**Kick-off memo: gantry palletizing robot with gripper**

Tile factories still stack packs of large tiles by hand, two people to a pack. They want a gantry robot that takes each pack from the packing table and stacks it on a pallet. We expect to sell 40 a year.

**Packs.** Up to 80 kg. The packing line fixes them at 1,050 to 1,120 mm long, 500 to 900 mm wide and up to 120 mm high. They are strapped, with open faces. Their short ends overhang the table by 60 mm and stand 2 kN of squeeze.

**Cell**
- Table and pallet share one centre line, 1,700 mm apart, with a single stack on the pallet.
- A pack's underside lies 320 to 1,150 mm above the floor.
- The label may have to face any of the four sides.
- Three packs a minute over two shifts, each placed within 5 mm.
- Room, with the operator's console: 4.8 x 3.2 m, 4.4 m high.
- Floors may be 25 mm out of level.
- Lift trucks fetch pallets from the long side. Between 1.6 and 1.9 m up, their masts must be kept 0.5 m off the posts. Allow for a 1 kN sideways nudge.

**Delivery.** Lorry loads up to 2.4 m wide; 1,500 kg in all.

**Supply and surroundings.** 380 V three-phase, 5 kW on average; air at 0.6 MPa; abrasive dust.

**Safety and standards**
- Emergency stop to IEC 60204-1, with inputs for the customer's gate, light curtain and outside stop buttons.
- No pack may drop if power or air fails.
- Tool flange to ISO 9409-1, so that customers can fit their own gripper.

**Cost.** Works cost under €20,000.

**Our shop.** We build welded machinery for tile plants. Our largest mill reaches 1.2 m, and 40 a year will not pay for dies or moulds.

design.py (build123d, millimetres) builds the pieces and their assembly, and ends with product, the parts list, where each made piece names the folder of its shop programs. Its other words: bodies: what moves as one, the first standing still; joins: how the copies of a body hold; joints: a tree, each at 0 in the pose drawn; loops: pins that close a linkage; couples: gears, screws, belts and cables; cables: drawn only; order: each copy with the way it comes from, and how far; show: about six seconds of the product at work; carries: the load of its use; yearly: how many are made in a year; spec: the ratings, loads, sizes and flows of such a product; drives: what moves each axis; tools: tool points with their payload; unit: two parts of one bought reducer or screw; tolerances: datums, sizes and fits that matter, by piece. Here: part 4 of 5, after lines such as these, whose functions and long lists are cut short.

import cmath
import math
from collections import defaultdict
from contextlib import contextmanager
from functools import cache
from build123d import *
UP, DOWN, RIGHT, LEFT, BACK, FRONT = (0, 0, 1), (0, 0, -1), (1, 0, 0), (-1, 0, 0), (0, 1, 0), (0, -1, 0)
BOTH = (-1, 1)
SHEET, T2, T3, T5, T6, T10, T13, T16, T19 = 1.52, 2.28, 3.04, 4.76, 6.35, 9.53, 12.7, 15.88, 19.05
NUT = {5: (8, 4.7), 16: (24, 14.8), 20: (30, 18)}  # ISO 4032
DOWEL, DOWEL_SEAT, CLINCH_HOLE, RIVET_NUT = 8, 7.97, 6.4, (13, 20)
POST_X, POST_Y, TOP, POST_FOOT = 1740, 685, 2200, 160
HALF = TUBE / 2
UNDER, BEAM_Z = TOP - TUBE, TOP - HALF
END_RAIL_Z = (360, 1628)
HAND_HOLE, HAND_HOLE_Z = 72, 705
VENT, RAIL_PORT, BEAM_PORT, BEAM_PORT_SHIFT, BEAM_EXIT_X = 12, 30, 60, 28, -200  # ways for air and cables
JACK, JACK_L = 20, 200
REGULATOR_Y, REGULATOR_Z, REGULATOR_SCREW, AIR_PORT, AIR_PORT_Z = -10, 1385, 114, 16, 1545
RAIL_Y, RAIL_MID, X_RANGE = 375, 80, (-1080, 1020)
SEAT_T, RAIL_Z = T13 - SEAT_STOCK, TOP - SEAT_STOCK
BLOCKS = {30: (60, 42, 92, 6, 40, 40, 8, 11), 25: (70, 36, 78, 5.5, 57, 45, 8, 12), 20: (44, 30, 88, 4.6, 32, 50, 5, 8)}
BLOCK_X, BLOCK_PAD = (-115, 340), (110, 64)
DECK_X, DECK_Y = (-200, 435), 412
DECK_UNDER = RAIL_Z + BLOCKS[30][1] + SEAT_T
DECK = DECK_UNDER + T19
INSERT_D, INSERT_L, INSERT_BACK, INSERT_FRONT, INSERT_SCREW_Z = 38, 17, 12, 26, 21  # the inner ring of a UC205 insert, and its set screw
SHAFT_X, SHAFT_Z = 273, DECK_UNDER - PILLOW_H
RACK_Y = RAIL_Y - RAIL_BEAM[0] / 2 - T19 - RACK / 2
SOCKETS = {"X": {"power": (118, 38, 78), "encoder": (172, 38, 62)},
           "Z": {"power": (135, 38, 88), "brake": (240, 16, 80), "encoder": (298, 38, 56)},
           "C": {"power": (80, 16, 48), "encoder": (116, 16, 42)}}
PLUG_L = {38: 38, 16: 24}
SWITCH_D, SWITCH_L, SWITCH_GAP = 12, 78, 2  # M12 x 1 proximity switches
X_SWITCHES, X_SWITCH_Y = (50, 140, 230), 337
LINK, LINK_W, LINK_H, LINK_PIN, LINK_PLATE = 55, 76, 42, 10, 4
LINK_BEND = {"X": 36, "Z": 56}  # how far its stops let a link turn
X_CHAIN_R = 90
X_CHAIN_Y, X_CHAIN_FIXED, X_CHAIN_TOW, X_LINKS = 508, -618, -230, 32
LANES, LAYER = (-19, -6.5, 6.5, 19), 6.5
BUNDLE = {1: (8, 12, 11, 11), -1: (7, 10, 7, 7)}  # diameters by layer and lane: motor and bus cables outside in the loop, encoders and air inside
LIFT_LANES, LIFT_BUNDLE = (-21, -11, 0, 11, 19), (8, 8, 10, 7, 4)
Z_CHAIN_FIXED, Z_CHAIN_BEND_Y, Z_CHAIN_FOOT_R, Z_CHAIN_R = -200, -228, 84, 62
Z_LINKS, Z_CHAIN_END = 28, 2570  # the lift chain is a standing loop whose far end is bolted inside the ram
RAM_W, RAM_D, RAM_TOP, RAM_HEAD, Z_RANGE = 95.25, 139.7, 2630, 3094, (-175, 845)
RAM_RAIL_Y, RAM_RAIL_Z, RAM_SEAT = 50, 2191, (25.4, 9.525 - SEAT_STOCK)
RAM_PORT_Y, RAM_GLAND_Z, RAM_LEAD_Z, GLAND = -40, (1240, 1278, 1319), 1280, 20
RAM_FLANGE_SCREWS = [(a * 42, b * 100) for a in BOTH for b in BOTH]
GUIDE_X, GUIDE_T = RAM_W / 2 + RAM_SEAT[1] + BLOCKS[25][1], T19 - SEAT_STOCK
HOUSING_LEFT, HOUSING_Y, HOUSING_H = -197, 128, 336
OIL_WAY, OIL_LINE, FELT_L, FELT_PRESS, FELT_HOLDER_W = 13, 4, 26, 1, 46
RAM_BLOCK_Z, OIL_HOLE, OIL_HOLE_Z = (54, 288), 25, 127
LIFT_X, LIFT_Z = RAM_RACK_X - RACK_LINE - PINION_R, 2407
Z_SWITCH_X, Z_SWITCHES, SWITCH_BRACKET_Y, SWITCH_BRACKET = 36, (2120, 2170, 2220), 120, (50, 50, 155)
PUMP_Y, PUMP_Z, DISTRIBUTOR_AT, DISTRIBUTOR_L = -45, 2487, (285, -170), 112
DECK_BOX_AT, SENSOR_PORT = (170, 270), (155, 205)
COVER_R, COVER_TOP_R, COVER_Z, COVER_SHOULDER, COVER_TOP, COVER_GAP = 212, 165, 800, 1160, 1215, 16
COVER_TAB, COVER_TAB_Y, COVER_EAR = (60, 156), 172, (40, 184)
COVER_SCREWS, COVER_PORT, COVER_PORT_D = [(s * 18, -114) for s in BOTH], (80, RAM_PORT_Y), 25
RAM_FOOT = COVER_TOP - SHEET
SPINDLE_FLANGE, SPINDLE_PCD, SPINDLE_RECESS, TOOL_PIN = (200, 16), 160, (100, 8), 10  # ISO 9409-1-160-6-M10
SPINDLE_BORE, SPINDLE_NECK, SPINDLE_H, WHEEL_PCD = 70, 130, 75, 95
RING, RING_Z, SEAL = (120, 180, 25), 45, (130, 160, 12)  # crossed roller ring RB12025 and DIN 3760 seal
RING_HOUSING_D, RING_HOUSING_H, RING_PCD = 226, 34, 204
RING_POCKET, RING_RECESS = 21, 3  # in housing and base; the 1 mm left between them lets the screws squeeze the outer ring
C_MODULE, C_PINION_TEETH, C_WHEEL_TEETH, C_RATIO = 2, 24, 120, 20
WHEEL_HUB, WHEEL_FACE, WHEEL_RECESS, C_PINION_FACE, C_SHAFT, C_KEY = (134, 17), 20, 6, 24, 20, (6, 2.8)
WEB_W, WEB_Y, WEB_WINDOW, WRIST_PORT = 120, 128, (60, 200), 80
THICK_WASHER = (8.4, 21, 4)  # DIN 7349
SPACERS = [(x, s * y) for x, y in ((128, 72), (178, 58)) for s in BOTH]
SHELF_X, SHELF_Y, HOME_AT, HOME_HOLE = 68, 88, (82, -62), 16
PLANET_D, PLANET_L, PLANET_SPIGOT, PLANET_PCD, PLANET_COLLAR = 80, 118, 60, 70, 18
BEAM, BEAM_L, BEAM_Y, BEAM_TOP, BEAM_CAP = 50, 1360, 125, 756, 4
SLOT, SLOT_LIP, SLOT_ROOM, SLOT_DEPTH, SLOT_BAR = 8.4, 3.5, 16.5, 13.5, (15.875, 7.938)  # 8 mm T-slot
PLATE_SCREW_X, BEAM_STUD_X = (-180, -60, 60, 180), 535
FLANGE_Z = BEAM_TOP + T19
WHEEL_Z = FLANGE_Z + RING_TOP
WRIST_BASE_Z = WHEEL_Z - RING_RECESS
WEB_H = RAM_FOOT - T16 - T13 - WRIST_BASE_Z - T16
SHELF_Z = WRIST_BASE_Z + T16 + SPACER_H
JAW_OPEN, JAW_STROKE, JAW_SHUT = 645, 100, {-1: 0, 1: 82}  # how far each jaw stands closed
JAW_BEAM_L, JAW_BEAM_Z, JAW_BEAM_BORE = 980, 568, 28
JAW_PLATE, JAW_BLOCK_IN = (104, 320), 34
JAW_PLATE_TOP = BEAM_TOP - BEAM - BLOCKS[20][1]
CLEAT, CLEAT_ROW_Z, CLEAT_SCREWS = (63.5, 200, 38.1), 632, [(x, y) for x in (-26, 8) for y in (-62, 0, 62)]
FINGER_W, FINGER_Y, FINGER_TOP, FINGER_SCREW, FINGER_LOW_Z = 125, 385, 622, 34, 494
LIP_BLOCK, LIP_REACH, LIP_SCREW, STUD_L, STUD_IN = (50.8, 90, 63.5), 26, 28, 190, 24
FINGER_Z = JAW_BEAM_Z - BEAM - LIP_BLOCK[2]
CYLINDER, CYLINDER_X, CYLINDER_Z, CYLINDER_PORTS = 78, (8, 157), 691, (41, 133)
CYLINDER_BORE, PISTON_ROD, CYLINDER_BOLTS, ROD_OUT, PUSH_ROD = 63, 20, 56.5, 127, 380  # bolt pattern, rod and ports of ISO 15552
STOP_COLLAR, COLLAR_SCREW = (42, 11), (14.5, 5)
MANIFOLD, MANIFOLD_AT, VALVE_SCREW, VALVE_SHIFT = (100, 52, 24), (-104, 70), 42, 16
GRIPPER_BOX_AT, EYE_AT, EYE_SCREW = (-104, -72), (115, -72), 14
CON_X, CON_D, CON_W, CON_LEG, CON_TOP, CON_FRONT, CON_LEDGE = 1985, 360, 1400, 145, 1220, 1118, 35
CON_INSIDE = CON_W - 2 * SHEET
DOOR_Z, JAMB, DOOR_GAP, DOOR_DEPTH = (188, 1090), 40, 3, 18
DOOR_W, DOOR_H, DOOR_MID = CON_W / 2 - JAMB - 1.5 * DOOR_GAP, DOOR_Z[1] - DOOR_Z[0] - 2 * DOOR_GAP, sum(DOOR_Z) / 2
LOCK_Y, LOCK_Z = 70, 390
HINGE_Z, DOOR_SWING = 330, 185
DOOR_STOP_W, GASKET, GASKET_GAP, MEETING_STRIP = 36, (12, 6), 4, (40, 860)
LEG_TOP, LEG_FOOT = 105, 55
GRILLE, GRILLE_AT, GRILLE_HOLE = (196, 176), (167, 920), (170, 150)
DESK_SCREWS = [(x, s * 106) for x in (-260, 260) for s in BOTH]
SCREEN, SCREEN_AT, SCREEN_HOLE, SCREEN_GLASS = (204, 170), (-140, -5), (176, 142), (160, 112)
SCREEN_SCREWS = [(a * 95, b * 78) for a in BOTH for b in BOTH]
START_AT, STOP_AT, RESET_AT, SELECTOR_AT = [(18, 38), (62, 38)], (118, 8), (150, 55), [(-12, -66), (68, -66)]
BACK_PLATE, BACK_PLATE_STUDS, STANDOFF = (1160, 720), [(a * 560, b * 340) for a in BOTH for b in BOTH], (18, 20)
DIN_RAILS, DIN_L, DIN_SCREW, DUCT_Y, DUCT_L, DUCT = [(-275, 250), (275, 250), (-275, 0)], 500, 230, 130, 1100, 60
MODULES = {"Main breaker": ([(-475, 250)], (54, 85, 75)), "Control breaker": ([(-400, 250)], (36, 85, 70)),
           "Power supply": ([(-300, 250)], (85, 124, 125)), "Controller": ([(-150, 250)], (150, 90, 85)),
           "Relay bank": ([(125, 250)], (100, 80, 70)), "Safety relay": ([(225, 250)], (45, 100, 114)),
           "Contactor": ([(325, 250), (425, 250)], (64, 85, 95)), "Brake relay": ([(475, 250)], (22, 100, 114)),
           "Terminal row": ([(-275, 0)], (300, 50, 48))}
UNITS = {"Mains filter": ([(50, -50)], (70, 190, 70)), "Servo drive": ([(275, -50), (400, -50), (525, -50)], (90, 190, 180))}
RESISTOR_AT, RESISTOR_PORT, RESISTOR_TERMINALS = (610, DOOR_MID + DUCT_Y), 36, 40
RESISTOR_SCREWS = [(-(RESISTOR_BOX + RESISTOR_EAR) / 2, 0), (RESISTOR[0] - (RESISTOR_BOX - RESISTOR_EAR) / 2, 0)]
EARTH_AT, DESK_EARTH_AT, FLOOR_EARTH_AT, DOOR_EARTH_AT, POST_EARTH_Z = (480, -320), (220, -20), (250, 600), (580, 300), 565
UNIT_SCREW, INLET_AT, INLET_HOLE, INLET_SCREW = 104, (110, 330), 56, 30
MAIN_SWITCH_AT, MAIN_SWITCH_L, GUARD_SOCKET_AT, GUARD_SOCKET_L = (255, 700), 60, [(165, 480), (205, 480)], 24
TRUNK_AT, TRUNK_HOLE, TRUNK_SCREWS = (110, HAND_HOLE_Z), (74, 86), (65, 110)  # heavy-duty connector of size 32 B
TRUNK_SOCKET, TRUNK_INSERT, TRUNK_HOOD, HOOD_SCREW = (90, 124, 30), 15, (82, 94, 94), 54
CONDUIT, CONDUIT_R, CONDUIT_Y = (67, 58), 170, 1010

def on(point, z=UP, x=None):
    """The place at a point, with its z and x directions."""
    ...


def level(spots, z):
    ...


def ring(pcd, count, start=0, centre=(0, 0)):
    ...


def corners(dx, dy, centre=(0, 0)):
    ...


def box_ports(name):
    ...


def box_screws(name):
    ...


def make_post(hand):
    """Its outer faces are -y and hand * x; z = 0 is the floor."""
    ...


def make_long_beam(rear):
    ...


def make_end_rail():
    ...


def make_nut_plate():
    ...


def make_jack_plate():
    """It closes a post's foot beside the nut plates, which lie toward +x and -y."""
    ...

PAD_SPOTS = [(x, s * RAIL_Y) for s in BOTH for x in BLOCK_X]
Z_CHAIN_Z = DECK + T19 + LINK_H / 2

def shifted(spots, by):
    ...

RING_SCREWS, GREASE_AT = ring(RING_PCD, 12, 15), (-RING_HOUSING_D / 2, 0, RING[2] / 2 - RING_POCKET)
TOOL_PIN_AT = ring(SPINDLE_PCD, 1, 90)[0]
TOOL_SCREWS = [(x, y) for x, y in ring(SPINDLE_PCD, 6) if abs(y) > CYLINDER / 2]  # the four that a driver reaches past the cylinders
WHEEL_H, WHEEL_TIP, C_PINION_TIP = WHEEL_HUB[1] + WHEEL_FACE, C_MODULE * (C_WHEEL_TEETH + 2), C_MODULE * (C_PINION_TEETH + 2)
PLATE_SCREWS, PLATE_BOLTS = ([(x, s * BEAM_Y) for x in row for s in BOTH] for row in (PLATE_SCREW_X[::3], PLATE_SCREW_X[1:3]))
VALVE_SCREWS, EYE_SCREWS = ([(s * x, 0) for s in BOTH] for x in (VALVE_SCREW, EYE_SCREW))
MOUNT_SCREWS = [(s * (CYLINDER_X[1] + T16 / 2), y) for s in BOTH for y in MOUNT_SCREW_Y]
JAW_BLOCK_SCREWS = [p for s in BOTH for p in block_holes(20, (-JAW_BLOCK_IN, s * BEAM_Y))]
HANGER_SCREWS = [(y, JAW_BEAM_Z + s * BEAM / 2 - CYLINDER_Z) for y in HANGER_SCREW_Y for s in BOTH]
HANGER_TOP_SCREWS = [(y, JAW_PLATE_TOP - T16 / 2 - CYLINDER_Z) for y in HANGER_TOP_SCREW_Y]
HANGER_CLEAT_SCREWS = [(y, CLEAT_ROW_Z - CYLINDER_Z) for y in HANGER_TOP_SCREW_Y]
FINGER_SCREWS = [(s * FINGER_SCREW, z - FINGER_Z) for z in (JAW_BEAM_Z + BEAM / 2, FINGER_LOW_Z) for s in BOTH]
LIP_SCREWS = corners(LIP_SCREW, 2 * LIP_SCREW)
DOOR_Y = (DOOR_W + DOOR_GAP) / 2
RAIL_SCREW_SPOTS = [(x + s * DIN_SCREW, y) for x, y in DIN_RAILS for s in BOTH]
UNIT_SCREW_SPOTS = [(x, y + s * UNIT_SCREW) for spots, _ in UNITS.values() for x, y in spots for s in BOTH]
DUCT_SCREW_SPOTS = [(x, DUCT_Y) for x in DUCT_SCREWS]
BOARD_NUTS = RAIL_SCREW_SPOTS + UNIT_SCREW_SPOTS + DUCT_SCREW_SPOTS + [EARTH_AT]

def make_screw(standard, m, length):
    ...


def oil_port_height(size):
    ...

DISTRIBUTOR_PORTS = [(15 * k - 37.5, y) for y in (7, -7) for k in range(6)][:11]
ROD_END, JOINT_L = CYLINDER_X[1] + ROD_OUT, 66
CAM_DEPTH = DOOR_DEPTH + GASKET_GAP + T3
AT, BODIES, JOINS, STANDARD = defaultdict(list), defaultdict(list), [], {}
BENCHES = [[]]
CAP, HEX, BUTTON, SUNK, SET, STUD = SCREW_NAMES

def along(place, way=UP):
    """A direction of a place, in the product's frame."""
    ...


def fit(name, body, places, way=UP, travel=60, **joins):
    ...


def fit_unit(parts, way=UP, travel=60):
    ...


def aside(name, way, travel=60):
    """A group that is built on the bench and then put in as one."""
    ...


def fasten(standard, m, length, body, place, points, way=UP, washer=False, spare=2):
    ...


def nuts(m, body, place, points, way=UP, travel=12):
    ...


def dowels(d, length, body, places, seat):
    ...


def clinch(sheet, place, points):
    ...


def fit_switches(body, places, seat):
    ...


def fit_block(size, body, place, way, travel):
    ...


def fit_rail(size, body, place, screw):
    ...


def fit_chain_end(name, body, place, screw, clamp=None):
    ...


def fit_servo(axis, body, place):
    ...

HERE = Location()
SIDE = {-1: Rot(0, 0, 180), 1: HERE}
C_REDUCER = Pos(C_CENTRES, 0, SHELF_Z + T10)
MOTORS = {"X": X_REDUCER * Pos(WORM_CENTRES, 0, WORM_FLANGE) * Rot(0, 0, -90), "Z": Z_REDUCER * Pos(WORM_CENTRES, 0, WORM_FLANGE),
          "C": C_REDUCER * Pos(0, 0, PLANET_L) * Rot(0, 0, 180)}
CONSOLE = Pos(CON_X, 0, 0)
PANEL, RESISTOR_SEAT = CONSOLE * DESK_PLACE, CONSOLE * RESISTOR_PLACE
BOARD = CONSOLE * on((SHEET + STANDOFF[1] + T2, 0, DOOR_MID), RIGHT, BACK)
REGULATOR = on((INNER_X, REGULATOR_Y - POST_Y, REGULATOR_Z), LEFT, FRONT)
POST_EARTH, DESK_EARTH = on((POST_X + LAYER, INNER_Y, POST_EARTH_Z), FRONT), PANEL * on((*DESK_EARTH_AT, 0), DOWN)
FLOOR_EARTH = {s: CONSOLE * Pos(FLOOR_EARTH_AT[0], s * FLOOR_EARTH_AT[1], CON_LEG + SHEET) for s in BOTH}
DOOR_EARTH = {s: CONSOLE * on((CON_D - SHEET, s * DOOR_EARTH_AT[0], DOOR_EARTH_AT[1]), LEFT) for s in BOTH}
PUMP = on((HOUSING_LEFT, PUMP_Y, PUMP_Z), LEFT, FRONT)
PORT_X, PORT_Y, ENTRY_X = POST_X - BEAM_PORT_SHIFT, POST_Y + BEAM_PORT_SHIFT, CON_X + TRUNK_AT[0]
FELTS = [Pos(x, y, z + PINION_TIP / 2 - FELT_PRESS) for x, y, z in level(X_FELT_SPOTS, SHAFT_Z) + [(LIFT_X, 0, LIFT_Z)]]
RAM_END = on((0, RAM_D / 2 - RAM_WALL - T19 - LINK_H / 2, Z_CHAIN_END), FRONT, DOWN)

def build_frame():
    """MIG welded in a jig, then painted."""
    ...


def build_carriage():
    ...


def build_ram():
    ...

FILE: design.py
def build_jaw(side, jaw):
    out, cylinder = (side, 0, 0), SIDE[side] * on((0, 0, CYLINDER_Z), RIGHT, BACK)
    piston = cylinder * Pos(0, 0, -JAW_SHUT[side])
    at = SIDE[side] * Pos(JAW_OPEN - JAW_SHUT[side], 0, 0)
    with aside(f"{jaw} cylinder", DOWN, 150):
        fit_unit([("Cylinder barrel", "gripper", cylinder), ("Cylinder piston", jaw, piston)])
        fit("Cylinder mount", "gripper", cylinder * Pos(0, 0, CYLINDER_X[1]), out, 170)
        fasten(CAP, 8, 30, "gripper", cylinder, level(corners(CYLINDER_BOLTS, CYLINDER_BOLTS), CYLINDER_X[1] + T16))
        fit("Check valve", "gripper", check_valves(side), DOWN, 12)
    fasten(SUNK, 8, 35, "gripper", HERE, [(x, y, FLANGE_Z) for x, y in MOUNT_SCREWS if x * side > 0])
    for s in BOTH:
        fit_block(20, jaw, at * on((-JAW_BLOCK_IN, s * BEAM_Y, BEAM_TOP - BEAM), DOWN, RIGHT), out, 220)
    with aside(f"{jaw} plate", DOWN):
        fit("Jaw plate", jaw, at * Pos(0, 0, JAW_PLATE_TOP - T16))
        fit("Jaw cleat", jaw, at * Pos(0, 0, JAW_PLATE_TOP - T16), DOWN)
        fasten(SUNK, 8, 35, jaw, at, level(CLEAT_SCREWS, JAW_PLATE_TOP))
    fasten(CAP, 5, 22, jaw, at, level(JAW_BLOCK_SCREWS, JAW_PLATE_TOP - T16), DOWN)
    if side < 0:  # slid along the rod, the collar stops the datum jaw at half a pack's length from the middle
        collar = piston * Pos(0, 0, ROD_END - STOP_COLLAR[1])
        fit("Stop collar", jaw, collar, out, 40, clamp=["Cylinder piston-1"])
        fasten(CAP, 5, 16, jaw, collar, [(*COLLAR_SCREW, STOP_COLLAR[1] / 2)], BACK)
    fit("Floating joint", jaw, piston * Pos(0, 0, ROD_END), out, 30)
    fasten(STUD, 16, PUSH_ROD, jaw, piston, [(0, 0, ROD_END + 40 + PUSH_ROD)])
    nuts(16, jaw, piston, [(0, 0, ROD_END + JOINT_L)], travel=PUSH_ROD)
    hanger = at * on((BEAM / 2, 0, CYLINDER_Z), RIGHT, BACK)
    nuts(16, jaw, hanger, [(0, 0, -NUT[16][1])], travel=55)
    with aside(f"{jaw} beam", out, 120):
        fit("Jaw beam", jaw, at * on((0, 0, JAW_BEAM_Z), UP, BACK))
        fit("Hanger slot bar", jaw, [at * on((BEAM / 2 - SLOT_LIP, 0, JAW_BEAM_Z + s * BEAM / 2), LEFT, BACK) for s in BOTH], BACK, 700)
        fit("Jaw hanger", jaw, hanger, out)
        fasten(HEX, 8, 30, jaw, hanger, level(HANGER_SCREWS, T16), washer=True)
        for s in BOTH:
            finger = at * on((-BEAM / 2, s * FINGER_Y, FINGER_Z), LEFT, FRONT)
            foot = at * Pos((LIP_BLOCK[0] - BEAM) / 2, s * FINGER_Y, FINGER_Z)
            fit("Finger slot bar", jaw, at * on((SLOT_LIP - BEAM / 2, s * FINGER_Y, JAW_BEAM_Z + BEAM / 2), RIGHT, BACK), along(at, (0, s, 0)), 170)
            fit("Finger", jaw, finger, (-side, 0, 0))
            fit("Lip block", jaw, foot, DOWN, 80)
            fasten(CAP, 8, 16, jaw, finger, level(FINGER_SCREWS, T13 - 8))
            fit("Lip", jaw, foot * Pos(0, 0, -T5), DOWN)
            fasten(SUNK, 5, 16, jaw, foot, level(LIP_SCREWS, -T5), DOWN)
            fasten(STUD, 16, STUD_L, jaw, foot, [(0, 0, LIP_BLOCK[2] - STUD_IN + STUD_L)])
            nuts(16, jaw, foot, [(0, 0, LIP_BLOCK[2] + 2 * BEAM)], travel=70)
    fasten(SUNK, 8, 35, jaw, hanger, level(HANGER_TOP_SCREWS + HANGER_CLEAT_SCREWS, T16))
    nuts(16, jaw, hanger, [(0, 0, T16)], travel=25)


def check_valves(side):
    return [on((side * x, 0, CYLINDER_Z - CYLINDER / 2), DOWN, (-side * s, 0.6, 0)) for x, s in zip(CYLINDER_PORTS, BOTH)]


def build_gripper():
    plate = fit("Gripper plate", "gripper", Pos(0, 0, BEAM_TOP))
    dowels(TOOL_PIN, 30, "gripper", [Pos(*TOOL_PIN_AT, FLANGE_Z - 16)], plate)
    fit("Centring ring", "gripper", Pos(0, 0, FLANGE_Z))
    for s, name in zip(BOTH, ("front", "rear")):
        at = Pos(0, s * BEAM_Y, BEAM_TOP - BEAM / 2)
        with aside(f"{name} main beam", DOWN):
            beam = fit("Main beam", "gripper", at)
            fit("Plate slot bar", "gripper", at * on((0, 0, BEAM / 2 - SLOT_LIP), DOWN, RIGHT), RIGHT, 900)
            fit("Rail slot bar", "gripper", at * Pos(0, 0, SLOT_LIP - BEAM / 2), RIGHT, BEAM_L)
            fit_rail(20, "gripper", at * on((0, 0, -BEAM / 2), DOWN, RIGHT), 20)
            if s > 0:
                fit("Slot nut", "gripper", at * on((BEAM_STUD_X, 0, BEAM / 2 - SLOT_LIP), DOWN, RIGHT), RIGHT, 200)
                fasten(CAP, 8, 12, "gripper", at, [(BEAM_STUD_X, 0, BEAM / 2)], washer=True)
            for end in BOTH:
                fit("Beam cap", "gripper", at * on((end * BEAM_L / 2, 0, 0), (end, 0, 0), BACK), (end, 0, 0), 20, press=beam)
    fasten(SUNK, 8, 30, "gripper", HERE, level(PLATE_SCREWS, FLANGE_Z))
    fasten(HEX, 8, 30, "gripper", HERE, level(PLATE_BOLTS, FLANGE_Z))
    for name, spot, screws, h, length in (("Valve manifold", MANIFOLD_AT, VALVE_SCREWS, MANIFOLD[2], 35),
                                          ("Gripper box", GRIPPER_BOX_AT, box_screws("Gripper box"), 20, 30), ("Load sensor", EYE_AT, EYE_SCREWS, 20, 30)):
        at = on((*spot, BEAM_TOP), DOWN, RIGHT)
        fit(name, "gripper", at, DOWN)
        fasten(CAP, 5, length, "gripper", at, level(screws, h))
    build_jaw(-1, "left jaw")
    build_jaw(1, "right jaw")


def build_wrist():
    tool, base, shelf = Pos(0, 0, FLANGE_Z), Pos(0, 0, WRIST_BASE_Z), Pos(0, 0, SHELF_Z)
    pocket, hub = tool * Pos(0, 0, RING_Z + RING_POCKET), Pos(0, 0, WHEEL_Z)
    with aside("wrist", DOWN, 100):
        fit("Spindle", "gripper", tool)
        with aside("wrist bearing", UP, 80):
            housing = fit("Bearing housing", "ram", pocket)
            fit("Shaft seal", "ram", pocket * Pos(0, 0, -RING_HOUSING_H), DOWN, 20, press=housing)
            fit("Grease nipple", "ram", pocket * on(GREASE_AT, LEFT), LEFT, 10)  # it and the spur teeth are greased through the gap between the covers
            # Close turned seats; the wrist base clamps the outer ring and the wheel the inner one.
            fit_unit([("Outer ring", "ram", tool * Pos(0, 0, RING_Z)), ("Inner ring", "gripper", tool * Pos(0, 0, RING_Z))])
        with aside("wrist housing", UP):
            floor = fit("Wrist base", "ram", base)
            webs = fit("Wrist web", "ram", [base * on((0, s * WEB_Y, T16 + WEB_H / 2), (0, s, 0), RIGHT) for s in BOTH], weld=floor)
            fit("Wrist top", "ram", base * Pos(0, 0, T16 + WEB_H), weld=webs)
        fasten(SUNK, 8, 30, "ram", base, level(RING_SCREWS, T16))
        wheel = fit("Wrist wheel", "gripper", hub, [(0, 0, 30), (-300, 0, 0)])
        dowels(DOWEL, 40, "gripper", [tool * Pos(WHEEL_PCD / 2, 0, SPINDLE_H - 10)], wheel)
        fasten(CAP, 8, 45, "gripper", hub, level(ring(WHEEL_PCD, 6, 30), WHEEL_H))
        fit("Shelf spacer", "ram", [base * Pos(*spot, T16) for spot in SPACERS])
        fit("Thick washer", "ram", [base * on(spot, DOWN) for spot in level(SPACERS, 0)], DOWN, 5)
        fasten(CAP, 8, 25, "ram", base, level(SPACERS, -THICK_WASHER[2]), DOWN)
        output = C_REDUCER * Rot(0, 0, 180 / C_PINION_TEETH)
        pinion = output * Pos(0, 0, -PLANET_COLLAR - C_PINION_FACE)
        with aside("wrist drive", UP):
            fit("Drive shelf", "ram", shelf)
            fit_unit([("C reducer case", "ram", C_REDUCER), ("Planet carrier", "C pinion", output),
                      ("Sun shaft", "C rotor", MOTORS["C"] * Pos(0, 0, -PLANET_L))])
            fasten(CAP, 6, 20, "ram", C_REDUCER, level(ring(PLANET_PCD, 4, 45), -T10), DOWN)
            fit("Wrist pinion", "C pinion", pinion, DOWN)
            fit("Pinion washer", "C pinion", pinion * Pos(0, 0, -3), DOWN)
            fasten(CAP, 6, 16, "C pinion", pinion, [(0, 0, -3)], DOWN)
        fit("Thick washer", "ram", [shelf * Pos(*spot, T10) for spot in SPACERS], UP, 5)
        fasten(CAP, 8, 16, "ram", shelf, level(SPACERS, T10 + THICK_WASHER[2]))
        fit_servo("C", "ram", MOTORS["C"])
        fit_switches("ram", [Pos(*HOME_AT, C_SWITCH_FACE)], SHELF_Z + T10 - C_SWITCH_FACE)
    fasten(SUNK, 10, 30, "ram", HERE, level(RAM_FLANGE_SCREWS, RAM_FOOT))
    for s, name in zip(BOTH, ("front", "rear")):
        with aside(f"{name} cover", (0, s, 0), 260):
            shell = fit("Cover shell", "ram", SIDE[-s] * Pos(0, 0, COVER_Z))
            fit("Cover cap", "ram", SIDE[-s] * on((0, 0, COVER_TOP), DOWN, RIGHT), weld=shell)  # TIG welded and ground flush
            fit("Cover tab", "ram", SIDE[-s] * Pos(0, 0, WRIST_BASE_Z - T3), (0, -s, 0), weld=shell)
        fasten(BUTTON, 6, 12, "ram", SIDE[-s], level(COVER_SCREWS, COVER_TOP))
        fasten(BUTTON, 6, 12, "ram", SIDE[-s], [(0, -COVER_TAB_Y, WRIST_BASE_Z - T3)], DOWN)
        fit("Cover grommet", "ram", SIDE[-s] * Pos(*COVER_PORT, RAM_FOOT), UP, 15, snap=[f"Cover cap-{len(AT['Cover cap'])}"])
    with aside("gripper", DOWN, 100):
        build_gripper()
    fasten(CAP, 10, 35, "gripper", HERE, level(TOOL_SCREWS, BEAM_TOP), DOWN, washer=True)

def build_console():
    with aside("console", RIGHT, 200):
        floor = fit("Console floor", "frame", CONSOLE)
        hood = fit("Console hood", "frame", CONSOLE, UP, weld=floor)
        clinch(hood, PANEL, level(DESK_SCREWS, -SHEET))
        clinch(hood, RESISTOR_SEAT, level(RESISTOR_SCREWS, -SHEET))
        sides = fit("Console near side", "frame", CONSOLE * on((0, -CON_INSIDE / 2, 0), FRONT, RIGHT), FRONT, weld=floor + hood)
        stops = fit("Door stop", "frame", [CONSOLE * on((CON_D - CAM_DEPTH, 0, z), RIGHT, BACK) for z in DOOR_Z], BACK, CON_W, weld=sides)
        sides = sides + fit("Console far side", "frame", CONSOLE * on((0, CON_W / 2, 0), FRONT, RIGHT), BACK, weld=floor + hood + stops)
        for s, side in zip(BOTH, sides):
            y = s * (CON_W - SHEET - JAMB - DOOR_STOP_W / 2) / 2
            stops = stops + fit("Side stop", "frame", CONSOLE * on((CON_D - CAM_DEPTH, y, DOOR_MID), RIGHT, UP), RIGHT, weld=[side])
            fit("Door jamb", "frame", CONSOLE * on((CON_D, s * (CON_W / 2 - JAMB), DOOR_MID), RIGHT, (0, 0, -s)), RIGHT, weld=[side])  # and at both ends
            hinges = [hinge * Rot(90 - 90 * s, 0, 0) for hinge in door_hinges(s)]
            fit("Hinge fixed leaf", "frame", hinges, RIGHT, weld=BODIES["frame"][-1:])
        fit("Welded earth stud", "frame", list(FLOOR_EARTH.values()), [(0, 0, 100), (200, 0, 0)], weld=floor)
        fit("Standoff", "frame", [BOARD * Pos(*spot, -T2 - STANDOFF[1]) for spot in BACK_PLATE_STUDS], RIGHT, 400, weld=hood)
        for k, (x, s) in enumerate(((0, -1), (CON_D, -1), (CON_D, 1), (0, 1))):
            at = CONSOLE * Pos(x, s * CON_W / 2, 0) * Rot(0, 0, 90 * k) * Pos(SHEET, SHEET, 0)
            leg = fit("Console leg", "frame", at, DOWN, weld=floor)
            fit("Leg pad", "frame", at * Pos(LEG_FOOT / 2, LEG_FOOT / 2, 0), DOWN, weld=leg)
        for z, s, stop in zip(DOOR_Z, BOTH, stops):
            fit("Door gasket", "frame", CONSOLE * on((CON_D - CAM_DEPTH + T3, 0, z - s * GASKET[0] / 2), RIGHT, BACK), RIGHT, glue=[stop])
        for s, stop in zip(BOTH, stops[2:]):
            fit("Side gasket", "frame", CONSOLE * on((CON_D - CAM_DEPTH + T3, s * (CON_W / 2 - JAMB - GASKET[0] / 2), DOOR_MID), RIGHT, UP), RIGHT, glue=[stop])
        for s, name, side in zip(BOTH, ("Filter fan", "Outlet filter"), sides):
            fit(name, "frame", CONSOLE * on((GRILLE_AT[0], s * CON_W / 2, GRILLE_AT[1]), (0, s, 0), RIGHT), (0, s, 0), 90, snap=[side])
        square = corners(2 * INLET_SCREW, 2 * INLET_SCREW)
        for name, spot, screws in (("Mains inlet", INLET_AT, square), ("Main switch", MAIN_SWITCH_AT, square), ("Trunk socket", TRUNK_AT, corners(*TRUNK_SCREWS))):
            fit(name, "frame", far_side(spot), BACK, 70)
            fasten(BUTTON, 5, 16, "frame", far_side(spot), level(screws, 5))
            nuts(5, "frame", far_side(spot), level(screws, -SHEET), DOWN)
        fit("Guard socket", "frame", [far_side(spot) for spot in GUARD_SOCKET_AT], BACK)
        fit("Button nut", "frame", [far_side(spot) * Pos(0, 0, -SHEET - 6) for spot in GUARD_SOCKET_AT], FRONT, 30)
        fit("Cover grommet", "frame", RESISTOR_SEAT * Pos(0, 0, -SHEET), LEFT, 15, snap=hood)
        fit("Braking resistor", "frame", RESISTOR_SEAT, LEFT)
        fasten(BUTTON, 5, 8, "frame", RESISTOR_SEAT, level(RESISTOR_SCREWS, 3))

        with aside("back plate", RIGHT, 400):
            clinch(fit("Back plate", "frame", BOARD * Pos(0, 0, -T2)), BOARD, level(BOARD_NUTS, -T2))
            rails = fit("DIN rail", "frame", [BOARD * Pos(*spot, 0) for spot in DIN_RAILS], RIGHT)
            fasten(BUTTON, 5, 8, "frame", BOARD, level(RAIL_SCREW_SPOTS, 1))
            fit("Earth stud", "frame", BOARD * Pos(*EARTH_AT, 0), RIGHT, 10)
            fit("Wire duct", "frame", BOARD * Pos(0, DUCT_Y, 0), RIGHT)
            for name, (spots, _) in UNITS.items():
                fit(name, "frame", [BOARD * Pos(*spot, 0) for spot in spots], RIGHT)
            fasten(BUTTON, 5, 8, "frame", BOARD, level(UNIT_SCREW_SPOTS + DUCT_SCREW_SPOTS, 3))
            for name, (spots, _) in MODULES.items():
                rail = min(zip(DIN_RAILS, rails), key=lambda pair: math.dist(pair[0], spots[0]))[1]
                fit(name, "frame", [BOARD * Pos(*spot, 0) for spot in spots], RIGHT, snap=[rail])
        fasten(HEX, 8, 16, "frame", BOARD, level(BACK_PLATE_STUDS, 0))

        for s, name in zip(BOTH, ("left door", "right door")):
            with aside(name, RIGHT):
                door = fit(name.capitalize(), name, CONSOLE * on((CON_D, s * DOOR_Y, DOOR_MID), RIGHT, BACK))
                fit("Hinge door leaf", name, [hinge * Rot(90 - 90 * s, 0, 0) for hinge in door_hinges(s)], RIGHT, weld=door)
                fit("Welded earth stud", name, DOOR_EARTH[s], LEFT, weld=door)
                if s < 0:
                    fit("Meeting strip", name, CONSOLE * on((CON_D - DOOR_DEPTH, 0, DOOR_MID), LEFT, UP), LEFT, weld=door)
                else:
                    for lock, at in LOCKS.items():
                        fit("Lock body", name, at, RIGHT)
                        fit("Button nut", name, at * Pos(0, 0, -SHEET - 6), LEFT, 30)
                        fit("Lock wing", lock, at, RIGHT)
            BENCHES[-1][-1]["turn"] = {"at": door_hinges(s)[0].position, "axis": (0, 0, s), "angle": 90}
            fit("Hinge pin", "frame", door_hinges(s), UP, 70)
        for lock, at in LOCKS.items():
            fit("Lock cam", lock, at, [(-80, 0, 0), (0, 0, CON_TOP)])  # screwed on its square with the door open

        with aside("desk panel", along(PANEL), 80):
            panel = fit("Desk panel", "frame", PANEL)
            fit("Welded earth stud", "frame", DESK_EARTH, along(DESK_EARTH), weld=panel)
            screen = PANEL * Pos(*SCREEN_AT, T3)
            fit_unit([("Touch screen", "frame", screen), ("Screen face", "frame", screen * Pos(0, 0, 7))], along(PANEL))
            fasten(BUTTON, 4, 8, "frame", screen, level(SCREEN_SCREWS, -T3), DOWN)
            for name, spots in (("Start button", START_AT), ("Reset button", [RESET_AT]), ("Stop button", [STOP_AT]), ("Selector", SELECTOR_AT)):
                fit(name, "frame", [PANEL * Pos(*spot, T3) for spot in spots], along(PANEL))
                fit("Button nut", "frame", [PANEL * Pos(*spot, -6) for spot in spots], along(PANEL, DOWN))
        fasten(BUTTON, 5, 10, "frame", PANEL, level(DESK_SCREWS, T3))
    plug = fit("Trunk plug", "frame", far_side(TRUNK_AT) * Pos(0, 0, TRUNK_SOCKET[2]), BACK)
    fasten(CAP, 6, 20, "frame", far_side(TRUNK_AT), [(0, s * HOOD_SCREW, TRUNK_SOCKET[2] + 10) for s in BOTH])
    fit("Trunk conduit", "frame", Pos(POST_X, POST_Y + HALF, HAND_HOLE_Z), BACK, 20, snap=plug + ["Left-hand post-2"])


def far_side(spot):
    return CONSOLE * on((spot[0], CON_W / 2, spot[1]), BACK, RIGHT)


def door_hinges(side):
    return [CONSOLE * Pos(CON_D + 3, side * (CON_W / 2 - JAMB - DOOR_GAP / 2), DOOR_MID + s * HINGE_Z) for s in BOTH]


# ---------------------------------------------------------------- cable chains, each in its own upright plane

TOW_Z = DECK_UNDER + LINK_H / 2
X_CHAIN_Z = TOP + T2 + LINK_H / 2
CHAIN_PLANES = {"X": Pos(0, X_CHAIN_Y, 0), "Z": on((0, 0, 0), UP, BACK)}
CHAIN_HAND = {"X": -1, "Z": 1}
TRAY_END = (X_CHAIN_FIXED, X_CHAIN_Y, X_CHAIN_Z)


def bend(centre, r, start, end):
    return [centre + cmath.rect(r, start + (end - start) * k / 40) for k in range(41)]


def lay(path, count):
    """The pins of so many links along a path."""
    pins, here, k = [path[0]], path[0], 1
    while len(pins) <= count:
        while abs(path[k] - pins[-1]) < LINK:
            here, k = path[k], k + 1
        way = (path[k] - path[k - 1]) / abs(path[k] - path[k - 1])
        last = (pins[-1] - here) / way
        here += way * (last.real + math.sqrt(LINK ** 2 - last.imag ** 2))
        pins.append(here)
    return pins


@cache
def chain_links(axis, travel):
    """Each link's pin and heading, with the axis at that travel."""
    if axis == "X":
        tow = complex(X_CHAIN_TOW + travel, TOW_Z)
        centre = complex((X_CHAIN_FIXED + tow.real - X_LINKS * LINK + math.pi * X_CHAIN_R) / 2, X_CHAIN_Z + X_CHAIN_R)
        for _ in range(8):
            leave = cmath.phase(tow - centre) + math.acos(X_CHAIN_R / abs(tow - centre))
            pins = lay([tow, *bend(centre, X_CHAIN_R, leave, 1.5 * math.pi), complex(POST_X, X_CHAIN_Z)], X_LINKS)
            centre += (X_CHAIN_FIXED - pins[-1].real) / 2
    else:
        end = complex(RAM_END.position.Y, Z_CHAIN_END + travel)
        low, high = complex(Z_CHAIN_BEND_Y, Z_CHAIN_Z + Z_CHAIN_FOOT_R), complex(end.real - Z_CHAIN_R, RAM_HEAD + travel / 2)
        for _ in range(8):
            leave = cmath.phase(high - low) + math.acos((Z_CHAIN_FOOT_R - Z_CHAIN_R) / abs(high - low))
            pins = lay([complex(Z_CHAIN_FIXED, Z_CHAIN_Z), *bend(low, Z_CHAIN_FOOT_R, 1.5 * math.pi, leave), *bend(high, Z_CHAIN_R, leave, 0), complex(end.real, 0)], Z_LINKS)
            high += 1j * (end - pins[-1]).imag / 2
    links, heading = [], 180
    for pin, following in zip(pins, pins[1:]):
        heading += (math.degrees(cmath.phase(following - pin)) - heading + 180) % 360 - 180
        links.append((pin, heading))
    return links


def chain_bends(axis, travel):
    headings = [180] + [heading for _, heading in chain_links(axis, travel)]
    return [CHAIN_HAND[axis] * (a - b) for a, b in zip(headings, headings[1:])]


def link_places(axis):
    return {f"{axis} link {k}": CHAIN_PLANES[axis] * Pos(pin.real, 0, pin.imag) * Rot(0, -heading, 0)
            for k, (pin, heading) in enumerate(chain_links(axis, 0), 1)}


def build_chains():
    lift_end = CHAIN_PLANES["Z"] * Pos(Z_CHAIN_FIXED, 0, Z_CHAIN_Z)
    fit("Chain riser", "carriage", lift_end * Pos(0, 0, -LINK_H / 2 - T19), FRONT)
    fit_chain_end("Chain eye end", "frame", Pos(TRAY_END), 10, "Tray")
    fit_chain_end("Chain pin end", "carriage", lift_end, 30)  # here the window grommet grips the cables
    fit_chain_end("Chain pin end", "carriage", Pos(X_CHAIN_TOW, X_CHAIN_Y, TOW_Z), 10, "Arm")
    for axis, name in zip(CHAIN_PLANES, ("Travel chain link", "Chain link")):
        for body, at in link_places(axis).items():
            fit(name, body, at, "threaded")  # the links are snapped together and laid in as one chain


def chain_joints(axis):
    places = link_places(axis)
    return [{"name": body, "type": "hinge", "on": before, "moves": body, "at": places[body].position, "axis": along(CHAIN_PLANES[axis], (0, CHAIN_HAND[axis], 0)),
             "range": [round(-bent - (LINK_BEND[axis] if before == "carriage" else 2)), round(LINK_BEND[axis] - bent, 1)], "limp": True}
            for before, body, bent in zip(["carriage", *places], places, chain_bends(axis, 0))]


LIFT_BEARING = on((LIFT_X, -HOUSING_Y - T16 - INSERT_L, LIFT_Z), FRONT, LEFT)
LOCKS = {name: CONSOLE * on((CON_D, LOCK_Y, DOOR_MID + s * LOCK_Z), RIGHT, (0, 0, s)) for name, s in zip(("lower lock", "upper lock"), BOTH)}
X_SWITCH_FACE, Z_SWITCH_FACE, C_SWITCH_FACE = (z + SWITCH_GAP for z in (TOP - T13 + T19, RAM_D / 2 + T19, WHEEL_Z + WHEEL_H))

build_frame()
build_carriage()
build_ram()
build_wrist()
build_chains()
build_console()


# ---------------------------------------------------------------- cables and hoses

def run(body, points, d, r=None):
    """A cable's way through corner points, with a bend of over three diameters at each."""
    points = [Vector(p) for p in points]
    ways = [(b - a).normalized() for a, b in zip(points, points[1:])]
    through = [[body, points[0], ways[0]]]
    for p, u, v in zip(points[1:], ways, ways[1:]):
        cut = (r or 3.2 * d) * math.tan(math.radians(u.get_angle(v)) / 2)
        through += [[body, p - u * cut, u], [body, p + v * cut, v]] if cut > 0.5 else [[body, p, v]]
    return through + [[body, points[-1], ways[-1]]]


def beside(points, offset):
    """The corners of a line that runs beside a bundle's middle."""
    points = [Vector(p) for p in points]
    ways = [(b - a).normalized() for a, b in zip(points, points[1:])]
    line = [points[0] + Vector(offset)]
    for p, u, v in zip(points[1:], ways, ways[1:] + ways[-1:]):
        line.append(line[-1] + u * ((p - line[-1]).dot(u + v) / u.dot(u + v)))
    return line


def point(place, *local):
    return (place * Pos(*local)).position


def through_chain(axis, across, high):
    way = CHAIN_HAND[axis]
    return [[body, point(at, LINK / 2, across, way * high), along(at, (way, 0, 0))] for body, at in link_places(axis).items()][::way]


def cable(d, through, finish="black rubber"):
    return {"d": d, "finish": finish, "through": through}


def lead(body, points, d=4, finish="black rubber", r=None):
    return cable(d, run(body, points, d, r), finish)


def plug_side(axis, socket, side):
    """Where the cable enters a motor's plug."""
    z, d, reach = SOCKETS[axis][socket]
    return point(MOTORS[axis], reach + 0.7 * PLUG_L[d], side * (d / 2 - 1), z)


def deck_port(k, rise=0):
    return point(Pos(*DECK_BOX_AT, DECK), *box_ports("Junction box")[k], 28 + rise)


# In the frame's tubes the bundle lies in a braided sleeve
TRUNK = [(X_CHAIN_FIXED + 30, X_CHAIN_Y, X_CHAIN_Z), (-470, X_CHAIN_Y, X_CHAIN_Z), (-330, X_CHAIN_Y, BEAM_Z), (BEAM_EXIT_X, X_CHAIN_Y, BEAM_Z),
         (BEAM_EXIT_X, PORT_Y, BEAM_Z), (PORT_X, PORT_Y, BEAM_Z), (PORT_X, PORT_Y, 1900), (POST_X, POST_Y, 1780), (POST_X, POST_Y, HAND_HOLE_Z),
         (POST_X, POST_Y + HALF, HAND_HOLE_Z)]
CONDUIT_RUN = level([(ENTRY_X, CON_W / 2 + TRUNK_SOCKET[2] + TRUNK_INSERT), (ENTRY_X, CONDUIT_Y), (POST_X, CONDUIT_Y), (POST_X, POST_Y + HALF + 30)], HAND_HOLE_Z)
UNDER_UNITS = 424
CONSOLE_RUN = [(ENTRY_X, CON_W / 2 - TRUNK_INSERT, HAND_HOLE_Z), (ENTRY_X, 618, HAND_HOLE_Z), (ENTRY_X, 618, UNDER_UNITS)]
DECK_RUN = [(0, Z_CHAIN_FIXED + 20, Z_CHAIN_Z), (0, -99, Z_CHAIN_Z), (-236, -99, Z_CHAIN_Z), (-236, 250, Z_CHAIN_Z)]
ON_DECK, RAM_FAN_Z = DECK + 15, (1520, 1400)
COIL_R, COIL_PITCH, COIL_QUARTERS, COIL_Z = 45, 36, 9, 1060
VALVE_Z, EARTH_WIRE = BEAM_TOP - 13, "#9acd32 plastic"


def from_plug(lane, layer):
    return run("frame", beside(CONDUIT_RUN, (layer * LAYER, 0, LANES[lane])), BUNDLE[layer][lane], CONDUIT_R + layer * LAYER)


def from_socket(lane, layer):
    return beside(CONSOLE_RUN, (layer * LAYER, 0, LANES[lane]))


def trunk(lane, layer):
    return beside(TRUNK, (0, LANES[lane], -layer * LAYER))


def travel_run(lane, layer, deck_x, target):
    """Through the travel chain to the carriage."""
    y, z = X_CHAIN_Y + LANES[lane], TOW_Z + layer * LAYER
    deck = [(X_CHAIN_TOW + 35, y, z), (deck_x, y, z), (deck_x, DECK_Y + 15, ON_DECK), *target]
    return through_chain("X", LANES[lane], layer * LAYER) + run("carriage", deck, BUNDLE[layer][lane])


def machine_cable(lane, layer, terminal, deck_x, target, onward=()):
    """Its two lengths: from a terminal on the back plate to the trunk socket, and from the plug up the post to the carriage."""
    d, end = BUNDLE[layer][lane], point(BOARD, *terminal)
    return [lead("frame", [*from_socket(lane, layer), (end.X, end.Y, UNDER_UNITS), end], d),
            cable(d, [*from_plug(lane, layer), *run("frame", trunk(lane, layer)[::-1], d), *travel_run(lane, layer, deck_x, target), *onward])]


def from_regulator():
    outlet = point(REGULATOR, 0, 70, 36)
    way = trunk(1, -1)[:8] + [(POST_X, POST_Y, END_RAIL_Z[1] + 70), (POST_X, POST_Y, END_RAIL_Z[1]), (POST_X, outlet.Y, END_RAIL_Z[1]),
                              (POST_X, outlet.Y, AIR_PORT_Z), (outlet.X, outlet.Y, AIR_PORT_Z), outlet]
    return run("frame", way[::-1], BUNDLE[-1][1])


def to_lift_chain(lane):
    return beside(DECK_RUN, (-LIFT_LANES[lane], 0, 0))[::-1]


def lift_run(lane, spot, target):
    """Through the lift chain and its clamp, down the ram, and over to a spot above its foot."""
    down = [(-LIFT_LANES[lane], RAM_END.position.Y, z) for z in (Z_CHAIN_END - 35, RAM_FAN_Z[0])]
    return through_chain("Z", LIFT_LANES[lane], 0) + run("ram", [*down, (*spot, RAM_FAN_Z[1]), *target], LIFT_BUNDLE[lane])


def wrist_coil(first, z, spot, port, d):
    """A hose's loose turns about the wrist's axis, which wind and unwind as it turns, and its way on through the spindle to the manifold."""
    coil = []
    for k in range(COIL_QUARTERS + 1):
        turn = (first + k) * math.pi / 2
        way = Vector(-math.sin(turn), math.cos(turn), -COIL_PITCH / (COIL_R * math.tau)).normalized()
        coil.append(["ram", (COIL_R * math.cos(turn), COIL_R * math.sin(turn), z - k * COIL_PITCH / 4), way])
    return coil + [["ram", (*spot, SHELF_Z), DOWN]] + run("gripper", [(*spot, COVER_Z), (*spot, VALVE_Z), (MANIFOLD_AT[0] + port, MANIFOLD_AT[1] - MANIFOLD[1] / 2, VALVE_Z)], d)


def motor_cables():
    (_, drive_y), drive_h = UNITS["Servo drive"][0][0], UNITS["Servo drive"][1][1]
    terminal = {(axis, socket): (x + dx, drive_y - drive_h / 2, 110) for axis, (x, _) in zip("XZC", UNITS["Servo drive"][0])
                for socket, dx in (("power", -20), ("encoder", 20))}
    cables = []
    for socket, layer, x in (("power", 1, 250), ("encoder", -1, 264)):
        end = plug_side("X", socket, -1)
        cables += machine_cable(3, layer, terminal["X", socket], x, [(x, 130, ON_DECK), (x, 130, end.Z), (x, end.Y, end.Z), end])
    for socket, lane, layer, x in (("power", 1, 1, -50), ("encoder", 2, -1, -30)):
        end = plug_side("Z", socket, 1)
        cables += machine_cable(lane, layer, terminal["Z", socket], x, [(x, 310, ON_DECK), (x, 310, end.Z), (end.X, 310, end.Z), end])
    end = plug_side("C", "power", 1)
    cables += machine_cable(0, 1, terminal["C", "power"], -140, to_lift_chain(0),
                            lift_run(0, (10, RAM_PORT_Y), [(10, RAM_PORT_Y, RAM_LEAD_Z), (*COVER_PORT, RAM_LEAD_Z), (*COVER_PORT, end.Z), end]))
    end = point(MOTORS["C"], SOCKETS["C"]["encoder"][2] + PLUG_L[16], 0, SOCKETS["C"]["encoder"][0])
    cables += machine_cable(0, -1, terminal["C", "encoder"], -112, to_lift_chain(3), lift_run(3, (25, 0), [(25, 0, end.Z), end]))
    start, end = plug_side("Z", "power", 1) - (10, 0, 0), plug_side("Z", "brake", 1)  # the brake's pair leaves the motor cable at its plug
    return cables + [lead("carriage", [start, (start.X, 280, start.Z), (end.X, 280, end.Z), end], 5)]


def gripper_port(k, z):
    """The last two corners of a lead to a socket of the gripper box."""
    x, y = box_ports("Gripper box")[k]
    return [(GRIPPER_BOX_AT[0] + x, GRIPPER_BOX_AT[1] - y, height) for height in (z, BEAM_TOP - 28)]


def signal_cables():
    box_x, box_y = DECK_BOX_AT
    (terminal_x, terminal_y), = MODULES["Terminal row"][0]
    cables = machine_cable(2, 1, (terminal_x, terminal_y - 25, 25), box_x, [(box_x, box_y + 22, ON_DECK)])
    # The gripper's cable hangs free from the ram's clamp, and twists over 1.75 m.
    cables.append(cable(8, run("carriage", [deck_port(6), deck_port(6, 30), (100, 325, DECK + 58), (-240, 325, Z_CHAIN_Z), *to_lift_chain(1)], 8)
                        + lift_run(1, (0, -12), [(0, -12, 1000)])
                        + run("gripper", [(0, -12, COVER_Z), (0, -12, VALVE_Z), (GRIPPER_BOX_AT[0] + 40, GRIPPER_BOX_AT[1] + 22, VALVE_Z)], 8)))
    cables.append(cable(4, run("carriage", [deck_port(5), deck_port(5, 42), (90, 335, DECK + 70), (-215, 335, Z_CHAIN_Z + 12), *to_lift_chain(4)], 4)
                        + lift_run(4, (24, -18), [(24, -18, COIL_Z + 30), (*HOME_AT, COIL_Z + 20), (*HOME_AT, C_SWITCH_FACE + SWITCH_L)])))
    for k, x in enumerate(X_SWITCHES, 7):
        cables.append(lead("carriage", [(x, X_SWITCH_Y, X_SWITCH_FACE + SWITCH_L), (x, X_SWITCH_Y, deck_port(k, 18).Z), deck_port(k, 18), deck_port(k)]))
    for k, z in enumerate(Z_SWITCHES):
        x, y = SENSOR_PORT[0] + 6 * (k - 1), SENSOR_PORT[1]
        cables.append(lead("carriage", [(Z_SWITCH_X, Z_SWITCH_FACE + SWITCH_L, z), (Z_SWITCH_X, y, z), (x, y, z), (x, y, deck_port(k, 18).Z), deck_port(k, 18), deck_port(k)]))
    pump = point(PUMP, -46, 60, 30)
    cables.append(lead("carriage", [pump, (pump.X, 340, pump.Z), (pump.X, 340, deck_port(3, 50).Z), deck_port(3, 50) + (0, 80, 0), deck_port(3, 50), deck_port(3)]))
    for s, k in zip(BOTH, (0, 6)):  # one lead for the two reed switches of a cylinder
        port = gripper_port(k, CYLINDER_Z + 6)
        cables.append(lead("gripper", [(s * 85, -CYLINDER / 2, port[0][2]), (s * 85, *port[0][1:]), *port]))
    eye_x, eye_y = EYE_AT
    cables.append(lead("gripper", [(eye_x - 21, eye_y, VALVE_Z), (eye_x - 45, eye_y, VALVE_Z), (eye_x - 45, eye_y, CYLINDER_Z), *gripper_port(5, CYLINDER_Z)]))
    for s, k in zip(BOTH, (3, 7)):  # each valve's two coils, between the cylinders
        y, z = MANIFOLD_AT[1] + s * VALVE_SHIFT, BEAM_TOP - MANIFOLD[2] - 4
        port = gripper_port(k, CYLINDER_Z + 14)
        cables.append(lead("gripper", [(MANIFOLD_AT[0] + MANIFOLD[0] / 2, y, z), (3 * s, y, z), (3 * s, *port[0][1:]), *port]))
    return cables


def hoses():
    top, low, red = RAM_GLAND_Z[2], RAM_GLAND_Z[0], "#a3202c plastic"
    supply = (from_regulator() + travel_run(1, -1, -126, to_lift_chain(2)) + lift_run(2, (-5, RAM_PORT_Y), [(-5, RAM_PORT_Y, top), (-60, RAM_PORT_Y, top)])
              + run("ram", [(-78, RAM_PORT_Y, top), (-170, RAM_PORT_Y, top), (-196, 0, 1220), (-196, 0, COIL_Z), (-60, 10 - COIL_R, COIL_Z)], 10, 80)
              + wrist_coil(-1, COIL_Z, (10, 16), 42, 10))
    exhaust = (run("ram", [(-200, RAM_PORT_Y, 1284), (-160, RAM_PORT_Y, 1258), (-100, RAM_PORT_Y, low), (-30, RAM_PORT_Y, low), (10, -30, low), (10, -30, 1160)], 8)
               + wrist_coil(0, COIL_Z + COIL_PITCH / 4, (-16, 10), 4, 8))  # led up out of the dust
    lines = [cable(10, supply, "#1e5aa8 plastic"), cable(8, exhaust, "#e8622c plastic")]
    under = BEAM_TOP - 2 * MANIFOLD[2]
    for side in BOTH:
        y = MANIFOLD_AT[1] + side * VALVE_SHIFT
        for at, x, s in zip(check_valves(side), (76, 94), BOTH):
            start = point(at, 20, 0, 20)
            way = [(-x, MANIFOLD_AT[1] + 4, start.Z), (-x, y, under)] if side < 0 else [(x, y + 4 * s, start.Z), (MANIFOLD_AT[0] + MANIFOLD[0] / 2, y + 4 * s, under + 8)]
            lines.append(lead("gripper", [start, point(at, 44, 0, 20), *way], 8, red))
        for high, low in ((10, 26), (26, 10)):  # each valve's line pilots the other open
            ends = [(side * (x - s * 9), math.copysign(4, high - low), CYLINDER_Z - CYLINDER / 2 - drop) for x, s, drop in zip(CYLINDER_PORTS, BOTH, (high, low))]
            lines.append(lead("gripper", ends, 4, red))
    return lines


def oil_lines():
    """From the pump to the distributor, and from there to all eight guide blocks and the felts on the three pinions."""
    oil, outlet = "#f0f0ea plastic", point(PUMP, 46, 60, 20)
    (dx, dy), ports, over = DISTRIBUTOR_AT, shifted(DISTRIBUTOR_PORTS, DISTRIBUTOR_AT), DECK + 58

    def arched(height, past, end):
        return height, [*level(past + [(end.X, end.Y)], height), end]

    def laid(past, end):
        """Clipped to the deck."""
        return over, [(*past[0], over), *level(past, DECK + 3), *arched(DECK + 30, past[-1:], end)[1]]

    ways = []
    for s in BOTH:  # two lines through each hole of the guide plate, to the end ports of the lift blocks
        for block_z, up in zip(RAM_BLOCK_Z, BOTH):
            x, y, z = GUIDE_X - BLOCKS[25][1] + oil_port_height(25), s * RAM_RAIL_Y, DECK + OIL_HOLE_Z + 4 * up
            ways.append((z + 150, [(190 - 4 * up, y, z + 150), (190 - 4 * up, y, z), (x, y, z), (x, y, DECK + block_z - up * BLOCKS[25][2] / 2)]))
    front_felt, rear_felt, lift_felt = (point(at, 0, 0, FELT_L) for at in FELTS)
    front_left, front_right, rear_left, rear_right = (Vector(*spot, DECK_UNDER - SEAT_T) for spot in PAD_SPOTS)
    (left, right), near = BLOCK_X, RAIL_Y - 30
    ways += [laid([(ports[4][0], -125), (132, -125), (132, 175), (right, 175), (right, near)], rear_right),
             laid([(ports[5][0], -131), (126, -131), (126, 181), (SHAFT_X, 181), (SHAFT_X, RACK_Y - 30)], rear_felt),
             laid([(215, ports[6][1]), (120, ports[6][1]), (120, 215), (90, 215), (90, 318), (left, 318), (left, near)], rear_left),
             arched(DECK + HOUSING_H + 4, [(130, -110), (LIFT_X, -110)], lift_felt),
             laid([(ports[8][0], -207), (200, -207), (200, -RAIL_Y), (left + 30, -RAIL_Y)], front_left),
             laid([(ports[9][0], -207), (ports[9][0], 30 - RACK_Y)], front_felt),
             laid([(ports[10][0], -207), (right, -260), (right, -near)], front_right)]
    feed = [outlet, (outlet.X, -152, outlet.Z), (-40, -152, 2480), (60, -152, 2400), (170, dy, DECK + 11), (dx - DISTRIBUTOR_L / 2, dy, DECK + 11)]
    return [lead("carriage", feed, OIL_LINE, oil, 40)] + [lead("carriage", [(*port, DECK + 44), (*port, rise), *way], OIL_LINE, oil)
                                                          for port, (rise, way) in zip(ports, ways)]

def console_wires():
    def edge(x, name):
        spots, (_, h, _) = {**MODULES, **UNITS}[name]
        return x, spots[0][1] + math.copysign(h / 2, DUCT_Y - spots[0][1])

    wires = []
    for a, b, z, d, colour in [
            ((-475, "Main breaker"), (50, "Mains filter"), 50, 6, "black"), ((-500, "Main breaker"), (-400, "Control breaker"), 40, 4, "black"),
            ((-400, "Control breaker"), (-325, "Power supply"), 25, 4, "black"), ((75, "Mains filter"), (300, "Contactor"), 50, 6, "black"),
            ((350, "Contactor"), (400, "Contactor"), 52, 6, "black"), ((425, "Contactor"), (275, "Servo drive"), 44, 6, "black"),
            ((450, "Contactor"), (375, "Servo drive"), 36, 6, "black"), ((450, "Contactor"), (525, "Servo drive"), 52, 6, "black"),
            *[((x, "Servo drive"), (400, "Servo drive"), 30, 6, "black") for x in (275, 525)], ((-275, "Power supply"), (-200, "Controller"), 40, 4, "blue"),
            ((-300, "Power supply"), (-375, "Terminal row"), 18, 4, "blue"), ((-175, "Controller"), (-250, "Terminal row"), 28, 6, "blue"),
            ((-125, "Controller"), (100, "Relay bank"), 40, 6, "blue"), ((125, "Relay bank"), (-150, "Terminal row"), 30, 6, "blue"),
            ((-225, "Terminal row"), (225, "Safety relay"), 14, 4, "blue"), ((225, "Safety relay"), (325, "Contactor"), 19, 4, "blue"),
            ((225, "Safety relay"), (150, "Relay bank"), 40, 4, "blue"), ((225, "Safety relay"), (475, "Brake relay"), 57, 4, "blue"),
            ((425, "Servo drive"), (475, "Brake relay"), 32, 4, "blue"), ((-175, "Controller"), (225, "Safety relay"), 57, 4, "blue"),
            *[((225, "Safety relay"), (x, "Servo drive"), z, 4, "yellow") for x, z in ((300, 34), (400, 46), (550, 27))],
            ((325, "Contactor"), (425, "Contactor"), 14, 4, "blue"), ((-100, "Controller"), (250, "Servo drive"), 23, 4, "grey"),
            ((300, "Servo drive"), (375, "Servo drive"), 23, 4, "grey"), ((425, "Servo drive"), (500, "Servo drive"), 23, 4, "grey")]:
        corners_ = [edge(*a), (a[0], DUCT_Y), (b[0], DUCT_Y), edge(*b)]
        wires.append(lead("frame", [point(BOARD, x, y, z) for x, y in corners_], d, colour + " plastic"))

    def top(name, dx=0, rise=60):
        (x, y), h = MODULES[name][0][0], MODULES[name][1][1]
        return [point(BOARD, x + dx, y + h / 2 + up, 35) for up in (rise, 0)]

    for up, target, d, colour in ((-5, (400, "Servo drive"), 8, "black"), (5, (325, "Contactor"), 4, "blue")):  # the resistor with its earth, and its thermal switch
        y = RESISTOR_AT[1] - DOOR_MID + up
        way = [point(BOARD, *spot, 39) for spot in ((RESISTOR_AT[0], y), (target[0], y), edge(*target))]
        wires.append(lead("frame", [point(RESISTOR_SEAT, 0, up, RESISTOR_TERMINALS), *way], d, colour + " plastic"))
    inlet = Vector(CON_X + INLET_AT[0], CON_W / 2 - 25, INLET_AT[1])
    line, load = (point(far_side(MAIN_SWITCH_AT), 0, -s * 12, -MAIN_SWITCH_L) for s in BOTH)
    wires.append(lead("frame", [inlet, (inlet.X, 590, inlet.Z), (line.X, 590, inlet.Z), (line.X, 590, line.Z), line], 12))
    above = top("Main breaker")[0]
    wires.append(lead("frame", [load, (load.X, 590, load.Z), (load.X, 590, above.Z), (load.X, above.Y, above.Z), *top("Main breaker")], 12))
    for spot, s in zip(GUARD_SOCKET_AT, BOTH):
        start, target = point(far_side(spot), 0, 0, -GUARD_SOCKET_L), top("Safety relay", 18 * s, 80)
        wires.append(lead("frame", [start, (start.X, 650, start.Z), (start.X, 650, target[0].Z), *target], 6, "yellow plastic"))
    earth = point(BOARD, *EARTH_AT, 16)
    wires.append(lead("frame", [(inlet.X, inlet.Y, earth.Z), (inlet.X, earth.Y, earth.Z), earth], 4, EARTH_WIRE))
    home = [earth + (40, 0, 0), earth]
    post, out, hand_hole = point(POST_EARTH, 0, 0, 16), point(POST_EARTH, 0, 0, 50), trunk(1, -1)[-1]
    wires.append(cable(10, from_plug(1, -1) + run("frame", [hand_hole, (out.X, out.Y, hand_hole.Z), out, post], 10), EARTH_WIRE))
    wires.append(lead("frame", [*from_socket(1, -1), earth + (70, 0, 0), earth], 10, EARTH_WIRE))
    desk = point(DESK_EARTH, 0, 0, 90)
    wires.append(lead("frame", [point(DESK_EARTH, 0, 0, 16), desk, (inlet.X + 130, desk.Y, 950), (inlet.X + 130, desk.Y, earth.Z), *home], 4, EARTH_WIRE))
    for s, door in zip(BOTH, ("left door", "right door")):
        stud = point(FLOOR_EARTH[s], 0, 0, 16)
        wires.append(lead("frame", [stud, (stud.X, stud.Y, earth.Z), *home], 4, EARTH_WIRE))
        wires.append(cable(4, [["frame", stud, UP], [door, point(DOOR_EARTH[s], 0, 0, 16), RIGHT]], EARTH_WIRE))  # a coiled strap
    fan = Vector(CON_X + GRILLE_AT[0], 70 - CON_W / 2, GRILLE_AT[1])
    wires.append(lead("frame", [fan, fan + (0, 40, 0), *top("Power supply")]))
    for k, (spot, depth) in enumerate([(SCREEN_AT, 34), *[(spot, 48) for spot in START_AT + SELECTOR_AT + [RESET_AT, STOP_AT]]]):
        target = top("Safety relay", 20 * k - 110) if spot in (RESET_AT, STOP_AT) else top("Controller", 25 * k - 50)
        wires.append(lead("frame", [point(PANEL, *spot, T3 - depth), point(PANEL, *spot, -depth - 30), *target], 4, "blue plastic"))
    return wires


# ---------------------------------------------------------------- one cycle: fetch, grip, lift, carry and turn, set down, let go

CYCLE = [({"X": 450, "Z": -100, "right jaw": -JAW_SHUT[1]}, 0.8), ({"left jaw": JAW_STROKE, "right jaw": 90 - JAW_SHUT[1]}, 0.5), ({"Z": 450}, 1.7),
         ({"X": -650, "C": 90}, 1.8), ({"Z": 50}, 1.3), ({"left jaw": 0, "right jaw": -JAW_SHUT[1]}, 0.5), ({"Z": 300}, 0.8)]


def show():
    pose, steps = defaultdict(float), []
    for goal, seconds in CYCLE:
        count = max(1, round(max(abs(goal.get(axis, pose[axis]) - pose[axis]) for axis in CHAIN_PLANES) / (LINK / 4)))
        for k in range(1, count + 1):
            part = (3 - 2 * k / count) * (k / count) ** 2
            move = {joint: round(pose[joint] + (value - pose[joint]) * part, 1) for joint, value in goal.items()}
            for axis in [axis for axis in CHAIN_PLANES if axis in goal]:
                for n, (now, drawn) in enumerate(zip(chain_bends(axis, move[axis]), chain_bends(axis, 0)), 1):
                    move[f"{axis} link {n}"] = round(now - drawn, 6)
            steps.append({"move": move, "seconds": round(seconds / count, 4), "steady": True})
        pose.update(goal)
    return steps


if __name__ == "__main__":
    assembly = Compound(children=[
        *[at * make_post(-1) for at in AT["Left-hand post"]],  # Left-hand post
        *[at * make_nut_plate() for at in AT["Nut plate"]],  # Nut plate
        *[at * make_jack_plate() for at in AT["Jack plate"]],  # Jack plate
        *[at * make_screw(HEX, JACK, JACK_L) for at in AT["Hex bolt M20x200"]],  # Hex bolt M20x200
        *[at * make_post(1) for at in AT["Right-hand post"]],  # Right-hand post
        *[at * make_end_rail() for at in AT["End rail"]],  # End rail
        *[at * make_long_beam(False) for at in AT["Front beam"]],  # Front beam
        *[at * make_long_beam(True) for at in AT["Rear beam"]],  # Rear beam
